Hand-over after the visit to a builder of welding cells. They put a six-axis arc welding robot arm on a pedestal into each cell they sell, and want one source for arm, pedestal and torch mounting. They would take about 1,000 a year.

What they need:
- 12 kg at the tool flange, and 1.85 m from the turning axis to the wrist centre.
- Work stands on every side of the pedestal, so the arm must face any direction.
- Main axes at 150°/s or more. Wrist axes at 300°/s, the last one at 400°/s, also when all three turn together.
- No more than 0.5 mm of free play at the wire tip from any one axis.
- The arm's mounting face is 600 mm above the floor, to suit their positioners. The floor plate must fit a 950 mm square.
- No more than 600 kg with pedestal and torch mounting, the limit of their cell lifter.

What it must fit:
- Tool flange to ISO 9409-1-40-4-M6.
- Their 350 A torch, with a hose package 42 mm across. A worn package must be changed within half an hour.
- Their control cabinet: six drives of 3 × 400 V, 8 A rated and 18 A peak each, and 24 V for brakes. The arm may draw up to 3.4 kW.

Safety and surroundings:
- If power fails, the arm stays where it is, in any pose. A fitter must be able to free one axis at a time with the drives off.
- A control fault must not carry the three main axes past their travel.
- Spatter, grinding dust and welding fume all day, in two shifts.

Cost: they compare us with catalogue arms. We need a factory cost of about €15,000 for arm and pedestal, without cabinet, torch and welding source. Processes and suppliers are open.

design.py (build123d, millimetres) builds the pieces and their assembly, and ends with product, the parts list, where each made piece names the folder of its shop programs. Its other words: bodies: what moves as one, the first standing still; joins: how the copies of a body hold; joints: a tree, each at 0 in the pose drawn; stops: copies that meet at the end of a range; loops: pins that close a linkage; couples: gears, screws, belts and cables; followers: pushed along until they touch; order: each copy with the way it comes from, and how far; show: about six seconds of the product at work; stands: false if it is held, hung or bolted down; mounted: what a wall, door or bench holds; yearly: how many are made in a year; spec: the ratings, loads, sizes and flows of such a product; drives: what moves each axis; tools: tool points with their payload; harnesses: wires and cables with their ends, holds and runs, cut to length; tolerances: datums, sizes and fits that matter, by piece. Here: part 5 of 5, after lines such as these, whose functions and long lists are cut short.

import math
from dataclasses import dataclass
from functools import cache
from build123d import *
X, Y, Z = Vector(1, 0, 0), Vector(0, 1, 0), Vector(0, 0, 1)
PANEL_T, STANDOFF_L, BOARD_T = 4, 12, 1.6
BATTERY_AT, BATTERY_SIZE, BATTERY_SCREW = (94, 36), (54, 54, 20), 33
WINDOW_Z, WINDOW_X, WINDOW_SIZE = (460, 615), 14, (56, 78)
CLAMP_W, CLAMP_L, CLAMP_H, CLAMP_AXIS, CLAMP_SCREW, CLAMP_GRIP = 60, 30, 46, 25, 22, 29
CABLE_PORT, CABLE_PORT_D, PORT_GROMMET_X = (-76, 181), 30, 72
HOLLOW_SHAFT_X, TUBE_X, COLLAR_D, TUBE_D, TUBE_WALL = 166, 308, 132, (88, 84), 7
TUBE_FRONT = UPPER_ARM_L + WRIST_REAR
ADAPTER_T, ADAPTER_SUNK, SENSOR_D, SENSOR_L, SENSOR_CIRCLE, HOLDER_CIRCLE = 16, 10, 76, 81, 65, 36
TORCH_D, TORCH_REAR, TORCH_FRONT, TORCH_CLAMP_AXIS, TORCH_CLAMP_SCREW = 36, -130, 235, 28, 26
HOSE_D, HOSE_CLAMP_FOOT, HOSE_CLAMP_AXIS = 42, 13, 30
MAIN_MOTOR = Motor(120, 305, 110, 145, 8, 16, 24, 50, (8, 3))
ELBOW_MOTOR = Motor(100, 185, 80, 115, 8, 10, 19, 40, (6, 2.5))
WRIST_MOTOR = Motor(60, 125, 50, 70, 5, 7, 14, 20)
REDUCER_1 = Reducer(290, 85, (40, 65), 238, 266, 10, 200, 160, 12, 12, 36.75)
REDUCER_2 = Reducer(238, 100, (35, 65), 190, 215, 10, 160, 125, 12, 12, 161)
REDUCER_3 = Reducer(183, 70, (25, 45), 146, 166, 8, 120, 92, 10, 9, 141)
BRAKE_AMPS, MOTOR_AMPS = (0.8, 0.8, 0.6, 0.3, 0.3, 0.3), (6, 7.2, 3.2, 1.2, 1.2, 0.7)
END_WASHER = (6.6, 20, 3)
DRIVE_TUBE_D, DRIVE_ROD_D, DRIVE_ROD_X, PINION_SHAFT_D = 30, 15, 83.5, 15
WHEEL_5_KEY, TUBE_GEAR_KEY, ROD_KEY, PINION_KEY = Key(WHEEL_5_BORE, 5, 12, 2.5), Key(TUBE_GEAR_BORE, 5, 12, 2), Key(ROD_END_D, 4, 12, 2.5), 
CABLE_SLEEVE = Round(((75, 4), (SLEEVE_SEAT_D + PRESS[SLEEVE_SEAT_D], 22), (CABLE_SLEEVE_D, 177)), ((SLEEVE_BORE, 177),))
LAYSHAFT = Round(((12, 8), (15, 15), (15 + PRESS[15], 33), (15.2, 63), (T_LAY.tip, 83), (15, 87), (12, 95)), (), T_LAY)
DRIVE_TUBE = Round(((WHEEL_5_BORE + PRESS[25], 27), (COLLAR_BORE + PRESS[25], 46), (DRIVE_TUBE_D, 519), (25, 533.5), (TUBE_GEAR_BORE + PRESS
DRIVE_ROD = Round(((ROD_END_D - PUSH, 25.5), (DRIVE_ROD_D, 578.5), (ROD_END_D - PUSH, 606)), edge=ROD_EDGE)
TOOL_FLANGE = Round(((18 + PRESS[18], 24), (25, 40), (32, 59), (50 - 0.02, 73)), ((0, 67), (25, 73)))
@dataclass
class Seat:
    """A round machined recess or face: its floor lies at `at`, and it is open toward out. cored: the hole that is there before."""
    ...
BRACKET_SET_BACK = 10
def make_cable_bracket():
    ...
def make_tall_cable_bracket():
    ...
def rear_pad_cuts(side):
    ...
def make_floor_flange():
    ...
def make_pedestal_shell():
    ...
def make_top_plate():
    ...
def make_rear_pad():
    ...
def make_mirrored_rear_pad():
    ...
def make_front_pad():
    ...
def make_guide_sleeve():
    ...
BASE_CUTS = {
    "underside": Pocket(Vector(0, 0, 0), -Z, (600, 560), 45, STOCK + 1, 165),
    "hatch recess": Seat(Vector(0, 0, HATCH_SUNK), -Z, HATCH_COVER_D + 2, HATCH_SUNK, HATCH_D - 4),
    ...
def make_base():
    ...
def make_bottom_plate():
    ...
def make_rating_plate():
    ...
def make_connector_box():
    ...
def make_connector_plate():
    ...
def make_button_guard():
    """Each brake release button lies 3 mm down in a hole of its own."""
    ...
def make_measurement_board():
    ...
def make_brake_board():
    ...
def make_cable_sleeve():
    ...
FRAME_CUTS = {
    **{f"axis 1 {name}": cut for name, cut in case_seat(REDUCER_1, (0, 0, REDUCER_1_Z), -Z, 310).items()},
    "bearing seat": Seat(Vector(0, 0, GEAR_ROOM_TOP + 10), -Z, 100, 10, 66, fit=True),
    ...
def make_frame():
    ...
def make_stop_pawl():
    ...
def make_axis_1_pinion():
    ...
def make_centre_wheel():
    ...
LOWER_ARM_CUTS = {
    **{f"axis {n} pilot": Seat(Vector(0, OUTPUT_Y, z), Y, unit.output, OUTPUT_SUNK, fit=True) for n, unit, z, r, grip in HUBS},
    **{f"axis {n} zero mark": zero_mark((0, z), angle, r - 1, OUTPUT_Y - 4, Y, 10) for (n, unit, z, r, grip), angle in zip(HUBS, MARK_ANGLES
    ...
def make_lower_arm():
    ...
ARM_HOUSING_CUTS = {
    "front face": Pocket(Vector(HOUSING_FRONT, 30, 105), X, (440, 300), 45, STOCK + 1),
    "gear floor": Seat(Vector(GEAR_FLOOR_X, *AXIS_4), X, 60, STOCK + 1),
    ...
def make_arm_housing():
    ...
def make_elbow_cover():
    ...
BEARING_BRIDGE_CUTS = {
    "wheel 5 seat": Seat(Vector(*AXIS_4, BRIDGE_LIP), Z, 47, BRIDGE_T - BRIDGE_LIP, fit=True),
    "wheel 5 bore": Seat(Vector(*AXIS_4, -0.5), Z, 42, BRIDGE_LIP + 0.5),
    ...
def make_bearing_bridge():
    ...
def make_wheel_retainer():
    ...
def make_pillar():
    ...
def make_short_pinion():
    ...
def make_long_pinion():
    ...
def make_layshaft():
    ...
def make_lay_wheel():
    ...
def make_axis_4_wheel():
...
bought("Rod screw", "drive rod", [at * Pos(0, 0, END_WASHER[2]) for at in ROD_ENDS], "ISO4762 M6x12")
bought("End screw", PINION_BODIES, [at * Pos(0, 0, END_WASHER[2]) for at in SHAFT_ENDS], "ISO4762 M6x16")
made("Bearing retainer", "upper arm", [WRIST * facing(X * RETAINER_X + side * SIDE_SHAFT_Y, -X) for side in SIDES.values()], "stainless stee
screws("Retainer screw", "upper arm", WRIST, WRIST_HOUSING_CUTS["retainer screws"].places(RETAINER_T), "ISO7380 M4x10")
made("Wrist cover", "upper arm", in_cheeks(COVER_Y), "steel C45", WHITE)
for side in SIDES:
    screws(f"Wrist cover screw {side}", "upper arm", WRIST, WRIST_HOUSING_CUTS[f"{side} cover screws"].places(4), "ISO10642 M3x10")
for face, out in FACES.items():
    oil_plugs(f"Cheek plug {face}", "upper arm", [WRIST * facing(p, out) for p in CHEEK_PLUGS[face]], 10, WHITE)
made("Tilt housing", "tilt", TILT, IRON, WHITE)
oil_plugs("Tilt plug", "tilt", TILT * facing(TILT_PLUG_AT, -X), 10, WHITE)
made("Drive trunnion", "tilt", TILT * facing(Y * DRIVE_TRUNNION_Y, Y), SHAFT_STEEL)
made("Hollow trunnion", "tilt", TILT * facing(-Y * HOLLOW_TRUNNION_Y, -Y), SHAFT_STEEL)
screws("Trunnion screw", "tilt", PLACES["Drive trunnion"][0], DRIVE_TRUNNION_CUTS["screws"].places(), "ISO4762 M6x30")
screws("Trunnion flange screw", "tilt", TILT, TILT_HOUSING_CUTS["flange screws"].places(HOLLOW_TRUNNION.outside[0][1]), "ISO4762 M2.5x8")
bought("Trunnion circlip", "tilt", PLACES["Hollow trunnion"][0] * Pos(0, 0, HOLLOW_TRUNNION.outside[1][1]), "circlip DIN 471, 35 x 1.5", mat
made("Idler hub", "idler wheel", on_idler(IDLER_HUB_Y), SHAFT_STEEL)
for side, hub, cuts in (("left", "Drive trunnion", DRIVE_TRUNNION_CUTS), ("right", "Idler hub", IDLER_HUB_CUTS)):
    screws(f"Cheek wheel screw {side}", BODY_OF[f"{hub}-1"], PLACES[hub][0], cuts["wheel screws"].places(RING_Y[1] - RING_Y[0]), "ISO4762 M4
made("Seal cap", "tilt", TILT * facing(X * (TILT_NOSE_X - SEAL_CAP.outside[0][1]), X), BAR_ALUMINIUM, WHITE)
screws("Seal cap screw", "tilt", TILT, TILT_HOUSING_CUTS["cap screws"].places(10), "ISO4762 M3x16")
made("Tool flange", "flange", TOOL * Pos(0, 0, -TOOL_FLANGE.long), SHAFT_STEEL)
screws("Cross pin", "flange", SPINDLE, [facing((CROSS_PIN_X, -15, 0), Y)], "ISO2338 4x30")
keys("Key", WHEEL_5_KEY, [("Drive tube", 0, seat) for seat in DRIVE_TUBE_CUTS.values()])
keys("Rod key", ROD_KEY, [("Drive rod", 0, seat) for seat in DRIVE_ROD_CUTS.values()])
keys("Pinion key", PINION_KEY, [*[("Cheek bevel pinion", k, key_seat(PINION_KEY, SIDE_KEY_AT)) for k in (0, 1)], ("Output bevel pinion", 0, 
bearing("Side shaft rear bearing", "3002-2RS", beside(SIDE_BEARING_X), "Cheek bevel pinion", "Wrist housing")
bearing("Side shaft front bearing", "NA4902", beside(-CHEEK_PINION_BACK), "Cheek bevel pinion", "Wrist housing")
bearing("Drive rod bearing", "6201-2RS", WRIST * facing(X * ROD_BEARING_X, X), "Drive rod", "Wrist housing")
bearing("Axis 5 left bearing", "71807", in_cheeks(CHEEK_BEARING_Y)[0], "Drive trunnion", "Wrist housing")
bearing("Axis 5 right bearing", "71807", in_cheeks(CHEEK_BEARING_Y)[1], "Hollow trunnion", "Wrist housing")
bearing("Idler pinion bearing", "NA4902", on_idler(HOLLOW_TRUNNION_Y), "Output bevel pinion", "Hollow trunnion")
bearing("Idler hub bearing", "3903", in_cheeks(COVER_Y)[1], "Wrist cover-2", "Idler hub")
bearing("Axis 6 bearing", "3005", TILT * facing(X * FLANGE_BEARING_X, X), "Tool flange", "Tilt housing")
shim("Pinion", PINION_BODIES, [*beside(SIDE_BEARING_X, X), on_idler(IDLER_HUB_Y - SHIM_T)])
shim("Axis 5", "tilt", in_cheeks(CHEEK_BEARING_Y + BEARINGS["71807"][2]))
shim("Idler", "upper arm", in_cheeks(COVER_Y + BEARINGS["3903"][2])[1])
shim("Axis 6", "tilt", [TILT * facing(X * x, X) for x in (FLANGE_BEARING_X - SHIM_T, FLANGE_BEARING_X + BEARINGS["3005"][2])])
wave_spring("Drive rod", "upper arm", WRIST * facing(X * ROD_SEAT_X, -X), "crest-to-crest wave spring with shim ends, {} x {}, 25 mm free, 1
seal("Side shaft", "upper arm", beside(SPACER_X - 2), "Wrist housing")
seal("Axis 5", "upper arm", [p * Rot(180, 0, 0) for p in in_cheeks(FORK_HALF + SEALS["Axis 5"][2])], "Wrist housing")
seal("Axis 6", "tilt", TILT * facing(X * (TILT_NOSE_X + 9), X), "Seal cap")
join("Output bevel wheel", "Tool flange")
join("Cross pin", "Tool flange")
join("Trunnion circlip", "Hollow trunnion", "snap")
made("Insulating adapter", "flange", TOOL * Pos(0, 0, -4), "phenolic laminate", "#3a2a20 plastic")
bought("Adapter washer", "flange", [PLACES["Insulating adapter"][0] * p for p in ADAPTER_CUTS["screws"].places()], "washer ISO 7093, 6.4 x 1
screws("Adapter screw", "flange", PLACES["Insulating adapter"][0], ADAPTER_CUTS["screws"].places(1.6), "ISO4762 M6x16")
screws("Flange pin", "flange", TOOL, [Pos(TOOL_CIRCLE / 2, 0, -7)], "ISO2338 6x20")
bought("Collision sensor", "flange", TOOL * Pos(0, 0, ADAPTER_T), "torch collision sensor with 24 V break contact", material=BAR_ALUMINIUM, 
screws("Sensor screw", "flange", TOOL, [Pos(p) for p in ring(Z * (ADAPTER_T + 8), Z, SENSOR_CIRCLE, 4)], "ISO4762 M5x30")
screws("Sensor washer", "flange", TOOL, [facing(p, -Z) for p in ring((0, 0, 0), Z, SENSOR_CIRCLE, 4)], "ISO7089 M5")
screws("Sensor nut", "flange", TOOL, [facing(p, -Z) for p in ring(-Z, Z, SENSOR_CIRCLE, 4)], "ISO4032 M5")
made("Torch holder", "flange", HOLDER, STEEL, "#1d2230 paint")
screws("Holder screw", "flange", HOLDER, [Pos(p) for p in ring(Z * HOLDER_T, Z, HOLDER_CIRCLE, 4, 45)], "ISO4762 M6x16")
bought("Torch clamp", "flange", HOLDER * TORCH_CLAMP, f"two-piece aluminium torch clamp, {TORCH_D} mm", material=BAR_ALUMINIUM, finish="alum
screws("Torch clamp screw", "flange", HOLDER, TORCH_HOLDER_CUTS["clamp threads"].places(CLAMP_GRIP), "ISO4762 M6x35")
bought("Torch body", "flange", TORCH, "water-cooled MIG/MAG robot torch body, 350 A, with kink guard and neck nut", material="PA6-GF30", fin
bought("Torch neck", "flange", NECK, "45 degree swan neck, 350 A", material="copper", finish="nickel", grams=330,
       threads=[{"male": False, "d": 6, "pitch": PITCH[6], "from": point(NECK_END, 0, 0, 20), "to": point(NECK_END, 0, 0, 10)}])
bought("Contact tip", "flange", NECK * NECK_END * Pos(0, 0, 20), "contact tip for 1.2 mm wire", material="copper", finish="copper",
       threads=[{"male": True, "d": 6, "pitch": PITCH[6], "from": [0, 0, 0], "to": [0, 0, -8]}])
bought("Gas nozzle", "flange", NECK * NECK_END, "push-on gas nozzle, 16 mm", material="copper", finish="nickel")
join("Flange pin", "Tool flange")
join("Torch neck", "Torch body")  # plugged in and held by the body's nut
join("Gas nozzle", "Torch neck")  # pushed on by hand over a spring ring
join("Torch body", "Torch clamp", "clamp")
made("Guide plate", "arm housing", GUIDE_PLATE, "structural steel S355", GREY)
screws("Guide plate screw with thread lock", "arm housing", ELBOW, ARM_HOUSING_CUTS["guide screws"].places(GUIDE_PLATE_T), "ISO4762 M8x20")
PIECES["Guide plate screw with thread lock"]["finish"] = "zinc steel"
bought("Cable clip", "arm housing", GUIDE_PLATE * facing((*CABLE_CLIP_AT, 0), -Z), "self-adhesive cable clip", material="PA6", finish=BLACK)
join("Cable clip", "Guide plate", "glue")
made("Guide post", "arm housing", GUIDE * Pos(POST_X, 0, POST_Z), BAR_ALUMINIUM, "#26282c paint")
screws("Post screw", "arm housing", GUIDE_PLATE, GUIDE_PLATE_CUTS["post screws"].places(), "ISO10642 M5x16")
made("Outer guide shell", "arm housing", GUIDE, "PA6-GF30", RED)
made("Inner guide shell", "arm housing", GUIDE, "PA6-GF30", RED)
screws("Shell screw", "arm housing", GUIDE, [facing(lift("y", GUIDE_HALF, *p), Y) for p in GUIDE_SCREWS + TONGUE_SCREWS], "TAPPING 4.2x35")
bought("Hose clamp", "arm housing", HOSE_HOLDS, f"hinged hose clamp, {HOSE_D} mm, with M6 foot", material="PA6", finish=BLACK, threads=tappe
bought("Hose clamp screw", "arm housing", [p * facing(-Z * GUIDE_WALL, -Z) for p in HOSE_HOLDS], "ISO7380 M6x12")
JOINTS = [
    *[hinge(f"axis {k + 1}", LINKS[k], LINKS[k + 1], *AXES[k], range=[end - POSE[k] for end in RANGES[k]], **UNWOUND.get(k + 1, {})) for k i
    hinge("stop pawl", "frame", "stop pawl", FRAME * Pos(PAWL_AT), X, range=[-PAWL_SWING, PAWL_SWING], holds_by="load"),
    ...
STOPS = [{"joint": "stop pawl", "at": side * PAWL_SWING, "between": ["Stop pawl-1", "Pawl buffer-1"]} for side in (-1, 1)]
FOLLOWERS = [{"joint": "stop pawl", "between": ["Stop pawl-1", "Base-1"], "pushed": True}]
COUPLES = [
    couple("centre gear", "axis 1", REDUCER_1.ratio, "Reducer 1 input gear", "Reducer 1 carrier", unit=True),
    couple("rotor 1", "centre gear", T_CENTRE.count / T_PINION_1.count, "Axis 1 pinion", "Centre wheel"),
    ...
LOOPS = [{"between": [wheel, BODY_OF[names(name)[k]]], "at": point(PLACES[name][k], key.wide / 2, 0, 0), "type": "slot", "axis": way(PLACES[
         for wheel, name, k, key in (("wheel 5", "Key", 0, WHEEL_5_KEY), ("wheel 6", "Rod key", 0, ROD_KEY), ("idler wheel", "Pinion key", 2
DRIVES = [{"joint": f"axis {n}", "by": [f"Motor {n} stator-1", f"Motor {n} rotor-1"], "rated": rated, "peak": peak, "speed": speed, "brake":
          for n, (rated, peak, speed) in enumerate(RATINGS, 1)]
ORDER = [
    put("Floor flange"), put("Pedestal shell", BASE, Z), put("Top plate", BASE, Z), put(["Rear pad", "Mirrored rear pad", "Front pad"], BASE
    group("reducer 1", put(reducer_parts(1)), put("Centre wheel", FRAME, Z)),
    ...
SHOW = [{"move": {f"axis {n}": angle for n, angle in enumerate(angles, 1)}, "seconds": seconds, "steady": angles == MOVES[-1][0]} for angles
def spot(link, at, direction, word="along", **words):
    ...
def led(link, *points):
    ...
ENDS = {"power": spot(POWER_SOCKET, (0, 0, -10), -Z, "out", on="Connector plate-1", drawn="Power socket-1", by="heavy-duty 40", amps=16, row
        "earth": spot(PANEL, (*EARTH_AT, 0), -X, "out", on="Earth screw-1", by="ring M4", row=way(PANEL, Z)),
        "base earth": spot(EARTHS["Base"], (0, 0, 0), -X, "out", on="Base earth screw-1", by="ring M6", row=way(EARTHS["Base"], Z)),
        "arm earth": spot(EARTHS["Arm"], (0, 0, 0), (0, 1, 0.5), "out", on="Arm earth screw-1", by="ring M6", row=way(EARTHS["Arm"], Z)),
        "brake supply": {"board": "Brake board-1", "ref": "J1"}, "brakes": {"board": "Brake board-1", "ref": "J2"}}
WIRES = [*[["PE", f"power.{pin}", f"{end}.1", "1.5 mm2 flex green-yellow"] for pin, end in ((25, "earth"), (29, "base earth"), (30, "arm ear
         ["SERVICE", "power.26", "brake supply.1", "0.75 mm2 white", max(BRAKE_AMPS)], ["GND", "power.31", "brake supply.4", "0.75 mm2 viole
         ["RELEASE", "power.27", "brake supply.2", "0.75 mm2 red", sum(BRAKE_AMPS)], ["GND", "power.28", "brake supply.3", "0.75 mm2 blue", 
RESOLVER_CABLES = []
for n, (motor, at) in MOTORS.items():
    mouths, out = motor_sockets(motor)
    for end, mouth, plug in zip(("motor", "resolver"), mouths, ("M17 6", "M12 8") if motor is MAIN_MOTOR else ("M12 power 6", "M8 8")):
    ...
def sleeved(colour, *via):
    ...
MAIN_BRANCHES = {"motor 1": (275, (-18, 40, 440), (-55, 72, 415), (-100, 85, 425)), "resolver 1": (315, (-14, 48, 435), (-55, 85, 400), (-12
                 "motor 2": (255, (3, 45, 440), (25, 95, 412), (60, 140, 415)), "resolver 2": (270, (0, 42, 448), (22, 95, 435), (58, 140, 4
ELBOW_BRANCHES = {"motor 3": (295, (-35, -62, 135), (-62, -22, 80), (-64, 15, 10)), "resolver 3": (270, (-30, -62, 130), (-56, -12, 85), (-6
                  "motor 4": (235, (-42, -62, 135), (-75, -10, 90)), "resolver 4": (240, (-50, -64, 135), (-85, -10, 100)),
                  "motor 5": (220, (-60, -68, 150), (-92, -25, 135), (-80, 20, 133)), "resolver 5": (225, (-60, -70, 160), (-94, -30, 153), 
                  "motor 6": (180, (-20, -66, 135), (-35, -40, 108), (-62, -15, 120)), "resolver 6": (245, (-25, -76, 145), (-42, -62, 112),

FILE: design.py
ARM_HARNESS = {
    "name": "Arm", "after": "Base earth screw-1", "ends": ENDS, "wires": WIRES, "cables": RESOLVER_CABLES,
    "holds": {**{name: spot(at, (0, 0, CLAMP_AXIS), Y, by=f"{name} cable clamp-1") for name, at in CLAMPS.items()},
              "plate": spot(PANEL, (15, -36, 88), (1, 0.1, 0.4)), "box": spot(PANEL, (60, -26, 123), (0.1, 0, 1)),
              "turntable": spot(FRAME, (0, BRACKET_SET_BACK, 405), Z), "hood": spot(ELBOW, (5, -73, 174), (-1, 0, -0.4))},
    "runs": [["power", 140, "plate"], ["earth", 135, "plate"], ["brake supply", 150, "plate"], ["brakes", 175, "plate"], {"via": ["plate", 60, "box"], "cover": "ties"},
             ["base earth", 150, "box"], ["Shoulder", 120, *led(LOWER, (28, -190, 250)), "arm earth"],
             *[[f"input {n}", long, "box"] for n, long in enumerate((235, 220, 202, 190, 178, 156), 1)],
             # Through axis 1 the wires and pairs lie loose and greased in a wide braid, and each takes the turn in the 300 mm that stand on the axis.
             sleeved("white", "box", 48, "Base"), {"via": ["Base", 630, *led(BASE, (-170, 58, 50), (-105, 30, 30), (-36, 5, 31), (0, 0, 85), (0, 0, 250)), "Axis 1"], "cover": "grey braid"},
             sleeved("white", "Axis 1", 35, "turntable", 500, *led(FRAME, (-14, -8, 443), (-38, -55, 446), (-55, -90, 390), (-58, -112, 300), (-40, -165, 258), (15, -198, 245)), "Frame"),
             # Across axis 2 a spiral wrap spreads the bend.
             {"via": ["Frame", 400, "Shoulder"], "cover": "white spiral"},
             sleeved("black", "Shoulder", 520, *led(LOWER, (WINDOW_X, -150, 500)), "Elbow", 470, "Housing", 370,
                     *led(ELBOW, (170, -192, 132), (190, -145, 165), (168, -95, 180), (110, *CABLE_PORT), (50, *CABLE_PORT)), "hood"),
             *[sleeved("white", "turntable", long, *led(FRAME, *points), end) for end, (long, *points) in MAIN_BRANCHES.items()],
             *[sleeved("black", "hood", long, *led(ELBOW, *points), end) for end, (long, *points) in ELBOW_BRANCHES.items()]]}

SERIAL_LINES = (("+24V", "red", 0.4), ("TXP", "green", 0.03), ("RXP", "grey", 0.03), ("GND", "blue", 0.4), ("TXN", "yellow", 0.03), ("RXN", "pink", 0.03))
SERIAL_HARNESS = {
    "name": "Serial", "after": "Board screw-1", "runs": [{"via": ["socket", 120, *led(PANEL, (12, -40, 45), (12, -12, 60)), "board"], "cover": "twisted"}],
    "ends": {"socket": spot(SIGNAL_SOCKET, (0, 0, -14), -Z, "out", on="Connector plate-1", drawn="Signal socket-1", by="M23 12"), "board": {"board": "Measurement board-1", "ref": "J7", "keyed": "numbered sleeve"}},
    "wires": [[net, f"socket.{pin}", f"board.{pin}", f"0.25 mm2 {colour}", amps] for pin, (net, colour, amps) in enumerate(SERIAL_LINES, 1)]}
BATTERY_HARNESS = {
    "name": "Battery", "after": "Battery screw-1", "runs": [{"via": ["pack", 70, *led(PANEL, (58, 52, 40)), "board"], "cover": "twisted"}],
    "ends": {"pack": spot(PLACES["Backup battery"][0], (-18, 14, BATTERY_SIZE[2]), Z, "out", on="Backup battery-1", by="lead"), "board": {"board": "Measurement board-1", "ref": "J8"}},
    "wires": [["VBAT", "pack.1", "board.1", "AWG24 red", 0.1], ["GND", "pack.2", "board.2", "AWG24 black", 0.1]]}

# The floor cables and the welding hose go on to the controller and the welding source.
ROOM = Pos()
FLOOR_POWER = {
    "name": "Floor power",
    "ends": {"plug": spot(PLACES["Power plug"][0] * GLAND, (0, 0, 0), Z, "out", on="Power socket-1", drawn="Power plug-1", by="heavy-duty 40", amps=16),
             "controller": spot(ROOM, (505, 110, 10), (0.25, 1, 0.15), "out", by="open")},
    "runs": [["plug", 760, [530, 170, 335], [580, 240, 190], [565, 230, 75], "controller"]],
    "cables": [{"kind": "32x1.5 screened grey cable", "d": 20.5, "from": "plug", "to": "controller", "amps": max(MOTOR_AMPS)}]}
FLOOR_SIGNAL = {
    "name": "Floor signal",
    "ends": {"plug": spot(SIGNAL_SOCKET, (0, 0, 62), Z, "out", on="Signal socket-1", drawn="Signal plug-1", by="M23 12"), "controller": spot(ROOM, (522, 106, 4), (0.25, 1, 0.15), "out", by="open")},
    "runs": [["plug", 850, [500, -115, 625], [505, -20, 520], [548, 165, 335], [598, 238, 190], [584, 226, 70], "controller"]],
    "cables": [{"kind": "6x0.25 screened grey cable, twisted pairs", "d": 8, "from": "plug", "to": "controller", "amps": 0.4}]}
TORCH_HOSE = {
    "name": "Torch hose",
    "ends": {"source": spot(ROOM, (720, 990, 400), (0.25, -0.4, 0.9), "out", by="open"), "torch": spot(TORCH, (0, 0, TORCH_REAR), -Z, "out", on="Torch body-1", by="mould"),
             "sensor": spot(TOOL, (0, 11 - SENSOR_D / 2, ADAPTER_T + 28), -Y, "out", on="Collision sensor-1", by="M8 3")},
    "holds": {f"clamp {k}": spot(at, (0, HOSE_CLAMP_FOOT, HOSE_CLAMP_AXIS), X, by=f"Hose clamp-{k}") for k, at in enumerate(HOSE_HOLDS, 1)},
    "runs": [{"via": ["source", 3560, [790, 830, 540], [820, 500, 430], [740, 170, 170], [580, -150, 110], [400, -330, 280],
                      [300, -375, 540], [295, -310, 905], [325, -200, 1255], [340, -105, 1610],
                      "clamp 3", 171, "clamp 2", 216, "clamp 1", 1395,
                      [-124, -100, 2129], [-151, -150, 1976], [-162, -150, 1708], [-210, -150, 1572], [-316, -150, 1487], [-510, -100, 1464], [-645, -50, 1497], "torch"], "cover": "conduit 32"},
             ["clamp 1", 1400, [-150, -95, 2120], [-182, -150, 1976], [-192, -160, 1708], [-235, -175, 1572], [-330, -180, 1470], [-520, -130, 1455], [-660, -60, 1540], "sensor"]],
    "cables": [{"kind": "water-cooled torsion robot cable, 350 A, with the coolant's return", "d": 11, "from": "source", "to": "torch"},
               *[{"kind": f"black PU hose for {use}", "d": 11, "from": "source", "to": "torch"} for use in ("shielding gas", "coolant", "the filler's liner")],
               {"kind": "2x0.34 robot cable", "d": 6, "from": "source", "to": "sensor", "cores": [["STOP1", "4", "1", "brown", 0.02], ["STOP2", "5", "3", "blue", 0.02]]}]}
HARNESSES = [ARM_HARNESS, SERIAL_HARNESS, BATTERY_HARNESS, FLOOR_POWER, FLOOR_SIGNAL, TORCH_HOSE]


# ==== Tolerances

def held(cuts, *keys, **band):
    """Round features that are held closer than their process would."""
    inside = lambda cut: [cut.at + cut.out * (cut.high / 2)] if isinstance(cut, Seat) else [Vector(p) - cut.out * (cut.deep / 2) for p in cut.spots]
    return [{"at": [round(v, 3) for v in p], "d": cuts[key].d, **band} for key in keys for p in inside(cuts[key])]


def press_seat(d, end):
    return [{"at": [0, 0, end - 3], "d": round(d, 3), "size": "js6"}]


def lengths(*points):
    """Faces that set where the transfer gears stand along the arm."""
    return [{"at": list(p), "place": 0.1} for p in points]


SLEEVE_BAND, DOWEL_BAND, CENTRE_BAND = ({"size": "H7", "position": zone} for zone in (0.05, 0.04, 0.03))
TOLERANCES = {name: {"general": "ISO 2768-mK", "features": features} for name, features in {
    **{name: held(rear_pad_cuts(side), "sleeve seat", **SLEEVE_BAND) for name, side in (("Rear pad", 1), ("Mirrored rear pad", -1))},
    "Base": held(BASE_CUTS, "carrier pilot", "sleeve bore", size="H7") + held(BASE_CUTS, "guide seat 1", "guide seat 2", **SLEEVE_BAND),
    "Frame": held(FRAME_CUTS, "axis 1 reducer pilot", "axis 2 reducer pilot", size="H7"),
    "Lower arm": held(LOWER_ARM_CUTS, "axis 2 pilot", "axis 3 pilot", size="H7"),
    "Arm housing": held(ARM_HOUSING_CUTS, "reducer pilot", size="H7") + held(ARM_HOUSING_CUTS, "nose dowels", **DOWEL_BAND),
    "Nose": held(NOSE_CUTS, "dowels", **DOWEL_BAND) + held(NOSE_CUTS, "rear bearing seat", "layshaft seat", **CENTRE_BAND) + lengths((FRONT_BEARING_X, 53, 0)),
    "Bearing bridge": held(BEARING_BRIDGE_CUTS, "wheel 5 seat", "pinion seat", **CENTRE_BAND),
    "Drive tube": lengths(*[(0, DRIVE_TUBE_D / 2 - 1, end) for d, end in DRIVE_TUBE.outside[1:3]]),
    "Drive rod": lengths(*[(0, DRIVE_ROD_D / 2 - 1, end) for d, end in DRIVE_ROD.outside[:2]]),
    "Arm tube": held(ARM_TUBE_CUTS, "wrist dowels", **DOWEL_BAND) + held(ARM_TUBE_CUTS, "bearing seat", **CENTRE_BAND) + lengths((TUBE_X, 0, 48), (TUBE_FRONT, 20, 40)),
    "Wrist housing": held(WRIST_HOUSING_CUTS, "dowels", **DOWEL_BAND) + held(WRIST_HOUSING_CUTS, "left rear seat", "right rear seat", "rod seat", **CENTRE_BAND),
    **{name: press_seat(*piece.outside[k]) for name, piece, k in (("Cable sleeve", CABLE_SLEEVE, 1), ("Layshaft", LAYSHAFT, 2), ("Tool flange", TOOL_FLANGE, 0))},
}.items()}


def copies(name, piece):
    return [place * piece for place in PLACES[name]]


def screw_copies(name):
    return copies(name, make_screw(PIECES[name]["bought"]))


if __name__ == "__main__":
    assembly = Compound(children=[
        *copies("Floor flange", make_floor_flange()),  # Floor flange
        *copies("Pedestal shell", make_pedestal_shell()),  # Pedestal shell
        *copies("Top plate", make_top_plate()),  # Top plate
        *copies("Rear pad", make_rear_pad()),  # Rear pad
        *copies("Mirrored rear pad", make_mirrored_rear_pad()),  # Mirrored rear pad
        *copies("Front pad", make_front_pad()),  # Front pad
        *copies("Guide sleeve", make_guide_sleeve()),  # Guide sleeve
        *copies("Floor anchor", make_anchor()),  # Floor anchor
        *copies("Base", make_base()),  # Base
        *copies("Foot washer", make_washer(17, 30, 3)),  # Foot washer
        *screw_copies("Foot bolt"),  # Foot bolt
        *copies("Bottom plate", make_bottom_plate()),  # Bottom plate
        *screw_copies("Bottom plate screw"),  # Bottom plate screw
        *copies("Cable sleeve", make_cable_sleeve()),  # Cable sleeve
        *copies("Sleeve bush", make_sleeve_bush()),  # Sleeve bush
        *copies("Rating plate", make_rating_plate()),  # Rating plate
        *copies("Drain plug", make_oil_plug(20)),  # Drain plug
        *copies("Gallery plug", make_gallery_plug()),  # Gallery plug
        *copies("Base cable clamp", make_clamp(TRUNK_D)),  # Base cable clamp
        *screw_copies("Base clamp screw"),  # Base clamp screw
        *copies("Base earth washer", make_washer(6.4, 11, 0.7)),  # Base earth washer
        *screw_copies("Base earth screw"),  # Base earth screw

        *copies("Connector box", make_connector_box()),  # Connector box
        *screw_copies("Connector box screw"),  # Connector box screw
        *copies("Connector plate", make_connector_plate()),  # Connector plate
        *screw_copies("Connector plate screw"),  # Connector plate screw
        *copies("Standoff", make_washer(3, 4.2, STANDOFF_L)),  # Standoff
        *copies("Measurement board", make_measurement_board()),  # Measurement board
        *copies("Brake board", make_brake_board()),  # Brake board
        *screw_copies("Board screw"),  # Board screw
        *copies("Button cap", make_button_cap()),  # Button cap
        *copies("Button guard", make_button_guard()),  # Button guard
        *screw_copies("Guard screw"),  # Guard screw
        *copies("Backup battery", make_battery()),  # Backup battery
        *screw_copies("Battery screw"),  # Battery screw
        *copies("Earth lock washer", make_washer(4.3, 8, 0.5)),  # Earth lock washer
        *screw_copies("Earth screw"),  # Earth screw
        *copies("Power socket", make_power_socket()),  # Power socket
        *screw_copies("Socket screw"),  # Socket screw
        *copies("Power plug", make_power_plug()),  # Power plug
        *copies("Signal socket", make_signal_socket()),  # Signal socket
        *copies("Signal socket nut", make_signal_nut()),  # Signal socket nut
        *copies("Signal plug", make_signal_plug()),  # Signal plug
        *copies("Frame", make_frame()),  # Frame
        *copies("Reducer 1 case", make_reducer_case(REDUCER_1)),  # Reducer 1 case
        *copies("Reducer 1 carrier", make_reducer_carrier(REDUCER_1)),  # Reducer 1 carrier
        *copies("Reducer 1 input gear", make_reducer_input(REDUCER_1)),  # Reducer 1 input gear
        *screw_copies("Reducer 1 case screw"),  # Reducer 1 case screw
        *screw_copies("Reducer 1 carrier screw"),  # Reducer 1 carrier screw
        *copies("Reducer 2 case", make_reducer_case(REDUCER_2)),  # Reducer 2 case
        *copies("Reducer 2 carrier", make_reducer_carrier(REDUCER_2)),  # Reducer 2 carrier
        *copies("Reducer 2 input gear", make_reducer_input(REDUCER_2, MAIN_MOTOR)),  # Reducer 2 input gear
        *screw_copies("Reducer 2 case screw"),  # Reducer 2 case screw
        *screw_copies("Reducer 2 carrier screw"),  # Reducer 2 carrier screw
        *copies("Motor 1 stator", make_motor_stator(MAIN_MOTOR)),  # Motor 1 stator
        *copies("Motor 1 rotor", make_motor_rotor(MAIN_MOTOR)),  # Motor 1 rotor
        *screw_copies("Motor 1 screw"),  # Motor 1 screw
        *copies("Motor 2 stator", make_motor_stator(MAIN_MOTOR)),  # Motor 2 stator
        *copies("Motor 2 rotor", make_motor_rotor(MAIN_MOTOR, keyed=True)),  # Motor 2 rotor
        *screw_copies("Motor 2 screw"),  # Motor 2 screw
        *copies("Centre wheel", make_centre_wheel()),  # Centre wheel
        *copies("Axis 1 pinion", make_axis_1_pinion()),  # Axis 1 pinion
        *copies("Centre gear bearing inner ring", make_bearing_ring("61816", True)),  # Centre gear bearing inner ring
        *copies("Centre gear bearing outer ring", make_bearing_ring("61816", False)),  # Centre gear bearing outer ring
        *copies("Axis 1 seal", make_lip_seal("Axis 1")),  # Axis 1 seal
        *copies("Cable bracket", make_cable_bracket()),  # Cable bracket
        *copies("Tall cable bracket", make_tall_cable_bracket()),  # Tall cable bracket
        *screw_copies("Base bracket screw"),  # Base bracket screw
        *screw_copies("Bracket screw with thread lock"),  # Bracket screw with thread lock
        *copies("Axis 1 cable clamp", make_clamp(TRUNK_D)),  # Axis 1 cable clamp
        *screw_copies("Axis 1 clamp screw"),  # Axis 1 clamp screw
        *copies("Frame cable clamp", make_clamp(ARM_TRUNK_D)),  # Frame cable clamp
        *screw_copies("Frame clamp screw"),  # Frame clamp screw
        *copies("Fill plug", make_oil_plug(20)),  # Fill plug
        *copies("Level plug", make_oil_plug(12)),  # Level plug
        *copies("Shoulder plug", make_oil_plug(12)),  # Shoulder plug
        *screw_copies("Axis 1 pinion screw"),  # Axis 1 pinion screw
        *copies("Stop pawl", make_stop_pawl()),  # Stop pawl
        *copies("Pawl pin", make_pawl_pin()),  # Pawl pin
        *copies("Pawl buffer", make_pawl_pad()),  # Pawl buffer
        *copies("Cable boot", make_cable_boot(TRUNK_D)),  # Cable boot
        *screw_copies("Eye screw"),  # Eye screw
        *copies("Lower arm", make_lower_arm()),  # Lower arm
        *copies("Stop buffer", make_damper()),  # Stop buffer
        *screw_copies("Buffer screw"),  # Buffer screw
        *copies("Shoulder cable clamp", make_clamp(ARM_TRUNK_D)),  # Shoulder cable clamp
        *screw_copies("Shoulder clamp screw"),  # Shoulder clamp screw
        *copies("Elbow cable clamp", make_clamp(ARM_TRUNK_D)),  # Elbow cable clamp
        *screw_copies("Elbow clamp screw"),  # Elbow clamp screw
        *copies("Arm earth washer", make_washer(6.4, 11, 0.7)),  # Arm earth washer
        *screw_copies("Arm earth screw"),  # Arm earth screw
        *copies("Arm housing", make_arm_housing()),  # Arm housing
        *copies("Nose", make_nose()),  # Nose
        *copies("Elbow cover", make_elbow_cover()),  # Elbow cover
        *copies("Cover washer", make_washer(5.3, 10, 1)),  # Cover washer
        *screw_copies("Cover side screw"),  # Cover side screw
        *screw_copies("Cover ear screw"),  # Cover ear screw
        *screw_copies("Nose screw"),  # Nose screw
        *copies("Nose dowel", make_dowel(6, 20)),  # Nose dowel
        *copies("Elbow plug", make_oil_plug(12)),  # Elbow plug
        *copies("Nose plug", make_oil_plug(12)),  # Nose plug
        *copies("Port grommet", make_port_grommet(ARM_TRUNK_D)),  # Port grommet
        *copies("Reducer 3 plug", make_oil_plug(10)),  # Reducer 3 plug
        *copies("Reducer 3 case", make_reducer_case(REDUCER_3)),  # Reducer 3 case
        *copies("Reducer 3 carrier", make_reducer_carrier(REDUCER_3)),  # Reducer 3 carrier
        *copies("Reducer 3 input gear", make_reducer_input(REDUCER_3, ELBOW_MOTOR)),  # Reducer 3 input gear
        *screw_copies("Reducer 3 case screw"),  # Reducer 3 case screw
        *screw_copies("Reducer 3 carrier screw"),  # Reducer 3 carrier screw
        *copies("Motor 3 stator", make_motor_stator(ELBOW_MOTOR)),  # Motor 3 stator
        *copies("Motor 3 rotor", make_motor_rotor(ELBOW_MOTOR, keyed=True)),  # Motor 3 rotor
        *screw_copies("Motor 3 screw"),  # Motor 3 screw
        *copies("Motor 4 stator", make_motor_stator(WRIST_MOTOR)),  # Motor 4 stator
        *copies("Motor 4 rotor", make_motor_rotor(WRIST_MOTOR)),  # Motor 4 rotor
        *screw_copies("Motor 4 screw"),  # Motor 4 screw
        *copies("Motor 5 stator", make_motor_stator(WRIST_MOTOR)),  # Motor 5 stator
        *copies("Motor 5 rotor", make_motor_rotor(WRIST_MOTOR)),  # Motor 5 rotor
        *screw_copies("Motor 5 screw"),  # Motor 5 screw
        *copies("Motor 6 stator", make_motor_stator(WRIST_MOTOR)),  # Motor 6 stator
        *copies("Motor 6 rotor", make_motor_rotor(WRIST_MOTOR)),  # Motor 6 rotor
        *screw_copies("Motor 6 screw"),  # Motor 6 screw
        *copies("Housing cable clamp", make_clamp(ARM_TRUNK_D)),  # Housing cable clamp
        *screw_copies("Housing clamp screw"),  # Housing clamp screw
        *copies("Pillar", make_pillar()),  # Pillar
        *copies("Bearing bridge", make_bearing_bridge()),  # Bearing bridge
        *screw_copies("Bridge screw"),  # Bridge screw
        *copies("Axis 6 wheel", make_axis_6_wheel()),  # Axis 6 wheel
        *copies("Axis 5 wheel", make_axis_5_wheel()),  # Axis 5 wheel
        *copies("Layshaft", make_layshaft()),  # Layshaft
        *copies("Lay wheel", make_lay_wheel()),  # Lay wheel
        *copies("Short pinion", make_short_pinion()),  # Short pinion
        *copies("Long pinion", make_long_pinion()),  # Long pinion
        *screw_copies("Pinion screw"),  # Pinion screw
        *copies("Wheel 6 bearing inner ring", make_bearing_ring("6805", True)),  # Wheel 6 bearing inner ring
        *copies("Wheel 6 bearing outer ring", make_bearing_ring("6805", False)),  # Wheel 6 bearing outer ring
        *copies("Wheel retainer", make_wheel_retainer()),  # Wheel retainer
        *screw_copies("Wheel retainer screw"),  # Wheel retainer screw
        *copies("Layshaft wave spring", make_wave_spring("Layshaft")),  # Layshaft wave spring
        *copies("Wheel 5 bearing inner ring", make_bearing_ring("61807", True)),  # Wheel 5 bearing inner ring
        *copies("Wheel 5 bearing outer ring", make_bearing_ring("61807", False)),  # Wheel 5 bearing outer ring
        *copies("Long pinion bearing inner ring", make_bearing_ring("608", True)),  # Long pinion bearing inner ring
        *copies("Long pinion bearing outer ring", make_bearing_ring("608", False)),  # Long pinion bearing outer ring
        *copies("Layshaft rear bearing inner ring", make_bearing_ring("6001", True)),  # Layshaft rear bearing inner ring
        *copies("Layshaft rear bearing outer ring", make_bearing_ring("6001", False)),  # Layshaft rear bearing outer ring
        *copies("Layshaft front bearing inner ring", make_bearing_ring("6001", True)),  # Layshaft front bearing inner ring
        *copies("Layshaft front bearing outer ring", make_bearing_ring("6001", False)),  # Layshaft front bearing outer ring
        *copies("Hollow shaft", make_hollow_shaft()),  # Hollow shaft
        *copies("Axis 4 wheel", make_axis_4_wheel()),  # Axis 4 wheel
        *copies("Arm tube", make_arm_tube()),  # Arm tube
        *copies("Wrist housing", make_wrist_housing()),  # Wrist housing
        *screw_copies("Wheel screw"),  # Wheel screw
        *screw_copies("Tube screw"),  # Tube screw
        *screw_copies("Wrist screw"),  # Wrist screw
        *copies("Wrist dowel", make_dowel(6, 20)),  # Wrist dowel
        *copies("Tube dowel", make_dowel(6, 16)),  # Tube dowel
        *copies("Drive tube", make_drive_tube()),  # Drive tube
        *copies("Drive rod", make_drive_rod()),  # Drive rod
        *copies("Shaft collar", make_shaft_collar()),  # Shaft collar
        *copies("Tube gear", make_tube_gear()),  # Tube gear
        *copies("Axis 4 rear bearing inner ring", make_bearing_ring("71915", True)),  # Axis 4 rear bearing inner ring
        *copies("Axis 4 rear bearing outer ring", make_bearing_ring("71915", False)),  # Axis 4 rear bearing outer ring
        *copies("Axis 4 front bearing inner ring", make_bearing_ring("71916", True)),  # Axis 4 front bearing inner ring
        *copies("Axis 4 front bearing outer ring", make_bearing_ring("71916", False)),  # Axis 4 front bearing outer ring
        *copies("Drive tube bearing inner ring", make_bearing_ring("6205-2RS", True)),  # Drive tube bearing inner ring
        *copies("Drive tube bearing outer ring", make_bearing_ring("6205-2RS", False)),  # Drive tube bearing outer ring
        *copies("Axis 4 seal", make_lip_seal("Axis 4")),  # Axis 4 seal
        *copies("Drive tube seal", make_lip_seal("Drive tube")),  # Drive tube seal
        *copies("Drive rod seal", make_lip_seal("Drive rod")),  # Drive rod seal
        *copies("Axis 4 shim", make_shim("Axis 4")),  # Axis 4 shim
        *copies("Bearing spacer", make_bearing_spacer()),  # Bearing spacer
        *copies("Gear spacer", make_gear_spacer()),  # Gear spacer
        *copies("Transfer gear", make_transfer_gear()),  # Transfer gear
        *copies("Rod gear", make_rod_gear()),  # Rod gear
        *copies("End washer", make_washer(*END_WASHER)),  # End washer
        *screw_copies("End screw"),  # End screw
        *screw_copies("Rod screw"),  # Rod screw
        *copies("Bearing retainer", make_bearing_retainer()),  # Bearing retainer
        *screw_copies("Retainer screw"),  # Retainer screw
        *copies("Cheek bevel pinion", make_cheek_bevel_pinion()),  # Cheek bevel pinion
        *copies("Cheek bevel wheel", make_cheek_bevel_wheel()),  # Cheek bevel wheel
        *copies("Output bevel pinion", make_output_bevel_pinion()),  # Output bevel pinion
        *copies("Output bevel wheel", make_output_bevel_wheel()),  # Output bevel wheel
        *copies("Wrist cover", make_wrist_cover()),  # Wrist cover
        *screw_copies("Wrist cover screw left"),  # Wrist cover screw left
        *screw_copies("Wrist cover screw right"),  # Wrist cover screw right
        *copies("Cheek plug top", make_oil_plug(10)),  # Cheek plug top
        *copies("Cheek plug bottom", make_oil_plug(10)),  # Cheek plug bottom
        *copies("Tilt plug", make_oil_plug(10)),  # Tilt plug
        *copies("Tilt housing", make_tilt_housing()),  # Tilt housing
        *copies("Drive trunnion", make_drive_trunnion()),  # Drive trunnion
        *copies("Hollow trunnion", make_hollow_trunnion()),  # Hollow trunnion
        *screw_copies("Trunnion screw"),  # Trunnion screw
        *screw_copies("Trunnion flange screw"),  # Trunnion flange screw
        *copies("Trunnion circlip", make_circlip()),  # Trunnion circlip
        *copies("Idler hub", make_idler_hub()),  # Idler hub
        *screw_copies("Cheek wheel screw left"),  # Cheek wheel screw left
        *screw_copies("Cheek wheel screw right"),  # Cheek wheel screw right
        *copies("Seal cap", make_seal_cap()),  # Seal cap
        *screw_copies("Seal cap screw"),  # Seal cap screw
        *copies("Tool flange", make_tool_flange()),  # Tool flange
        *copies("Cross pin", make_dowel(4, 30)),  # Cross pin
        *copies("Key", make_key(WHEEL_5_KEY)),  # Key
        *copies("Rod key", make_key(ROD_KEY)),  # Rod key
        *copies("Pinion key", make_key(PINION_KEY)),  # Pinion key
        *copies("Side shaft rear bearing inner ring", make_bearing_ring("3002-2RS", True)),  # Side shaft rear bearing inner ring

        *copies("Side shaft rear bearing outer ring", make_bearing_ring("3002-2RS", False)),  # Side shaft rear bearing outer ring
        *copies("Side shaft front bearing inner ring", make_bearing_ring("NA4902", True)),  # Side shaft front bearing inner ring
        *copies("Side shaft front bearing outer ring", make_bearing_ring("NA4902", False)),  # Side shaft front bearing outer ring
        *copies("Drive rod bearing inner ring", make_bearing_ring("6201-2RS", True)),  # Drive rod bearing inner ring
        *copies("Drive rod bearing outer ring", make_bearing_ring("6201-2RS", False)),  # Drive rod bearing outer ring
        *copies("Axis 5 left bearing inner ring", make_bearing_ring("71807", True)),  # Axis 5 left bearing inner ring
        *copies("Axis 5 left bearing outer ring", make_bearing_ring("71807", False)),  # Axis 5 left bearing outer ring
        *copies("Axis 5 right bearing inner ring", make_bearing_ring("71807", True)),  # Axis 5 right bearing inner ring
        *copies("Axis 5 right bearing outer ring", make_bearing_ring("71807", False)),  # Axis 5 right bearing outer ring
        *copies("Idler pinion bearing inner ring", make_bearing_ring("NA4902", True)),  # Idler pinion bearing inner ring
        *copies("Idler pinion bearing outer ring", make_bearing_ring("NA4902", False)),  # Idler pinion bearing outer ring
        *copies("Idler hub bearing inner ring", make_bearing_ring("3903", True)),  # Idler hub bearing inner ring
        *copies("Idler hub bearing outer ring", make_bearing_ring("3903", False)),  # Idler hub bearing outer ring
        *copies("Axis 6 bearing inner ring", make_bearing_ring("3005", True)),  # Axis 6 bearing inner ring
        *copies("Axis 6 bearing outer ring", make_bearing_ring("3005", False)),  # Axis 6 bearing outer ring
        *copies("Pinion shim", make_shim("Pinion")),  # Pinion shim
        *copies("Axis 5 shim", make_shim("Axis 5")),  # Axis 5 shim
        *copies("Idler shim", make_shim("Idler")),  # Idler shim
        *copies("Axis 6 shim", make_shim("Axis 6")),  # Axis 6 shim
        *copies("Drive rod wave spring", make_wave_spring("Drive rod")),  # Drive rod wave spring
        *copies("Side shaft seal", make_lip_seal("Side shaft")),  # Side shaft seal
        *copies("Axis 5 seal", make_lip_seal("Axis 5")),  # Axis 5 seal
        *copies("Axis 6 seal", make_lip_seal("Axis 6")),  # Axis 6 seal
        *copies("Insulating adapter", make_insulating_adapter()),  # Insulating adapter
        *copies("Adapter washer", make_washer(6.4, 18, 1.6)),  # Adapter washer
        *screw_copies("Adapter screw"),  # Adapter screw
        *copies("Flange pin", make_dowel(6, 20)),  # Flange pin
        *copies("Collision sensor", make_collision_sensor()),  # Collision sensor
        *screw_copies("Sensor screw"),  # Sensor screw
        *copies("Sensor washer", make_washer(5.3, 10, 1)),  # Sensor washer
        *copies("Sensor nut", make_nut(5, 8, 4.7)),  # Sensor nut
        *copies("Torch holder", make_torch_holder()),  # Torch holder
        *screw_copies("Holder screw"),  # Holder screw
        *copies("Torch clamp", make_clamp(TORCH_D, 68, TORCH_CLAMP_AXIS, 54, TORCH_CLAMP_SCREW)),  # Torch clamp
        *screw_copies("Torch clamp screw"),  # Torch clamp screw
        *copies("Torch body", make_torch_body()),  # Torch body
        *copies("Torch neck", make_torch_neck()),  # Torch neck
        *copies("Contact tip", make_contact_tip()),  # Contact tip
        *copies("Gas nozzle", make_gas_nozzle()),  # Gas nozzle
        *copies("Guide plate", make_guide_plate()),  # Guide plate
        *screw_copies("Guide plate screw with thread lock"),  # Guide plate screw with thread lock
        *copies("Cable clip", make_cable_clip()),  # Cable clip
        *copies("Guide post", make_guide_post()),  # Guide post
        *screw_copies("Post screw"),  # Post screw
        *copies("Outer guide shell", make_outer_guide_shell()),  # Outer guide shell
        *copies("Inner guide shell", make_inner_guide_shell()),  # Inner guide shell
        *screw_copies("Shell screw"),  # Shell screw
        *copies("Hose clamp", make_hose_clamp()),  # Hose clamp
        *screw_copies("Hose clamp screw"),  # Hose clamp screw
    ])

product = {
    "name": "Six-axis arc welding robot arm, 12 kg at 1.85 m, on a pedestal",
    "yearly": 1000,
    "pieces": PIECES,
    "bodies": {body: [copy for copy, owner in BODY_OF.items() if owner == body] for body in dict.fromkeys(BODY_OF.values())},
    "joins": JOINS,
    "joints": JOINTS,
    "couples": COUPLES,
    "loops": LOOPS,
    "stops": STOPS,
    "followers": FOLLOWERS,
    "drives": DRIVES,
    "tools": [{"on": "Tool flange-1", "at": point(TOOL), "payload_kg": 12}],
    "harnesses": HARNESSES,
    "tolerances": TOLERANCES,
    "order": ORDER,
    "show": SHOW,
    "stands": False,
    "mounted": ["Floor flange-1", *names("Floor anchor")],
    # 284 kg of robot, and an estimated 190 kg of pedestal, torch and hose guide
    "spec": {"grams": 474000, "watts": 3400},
}
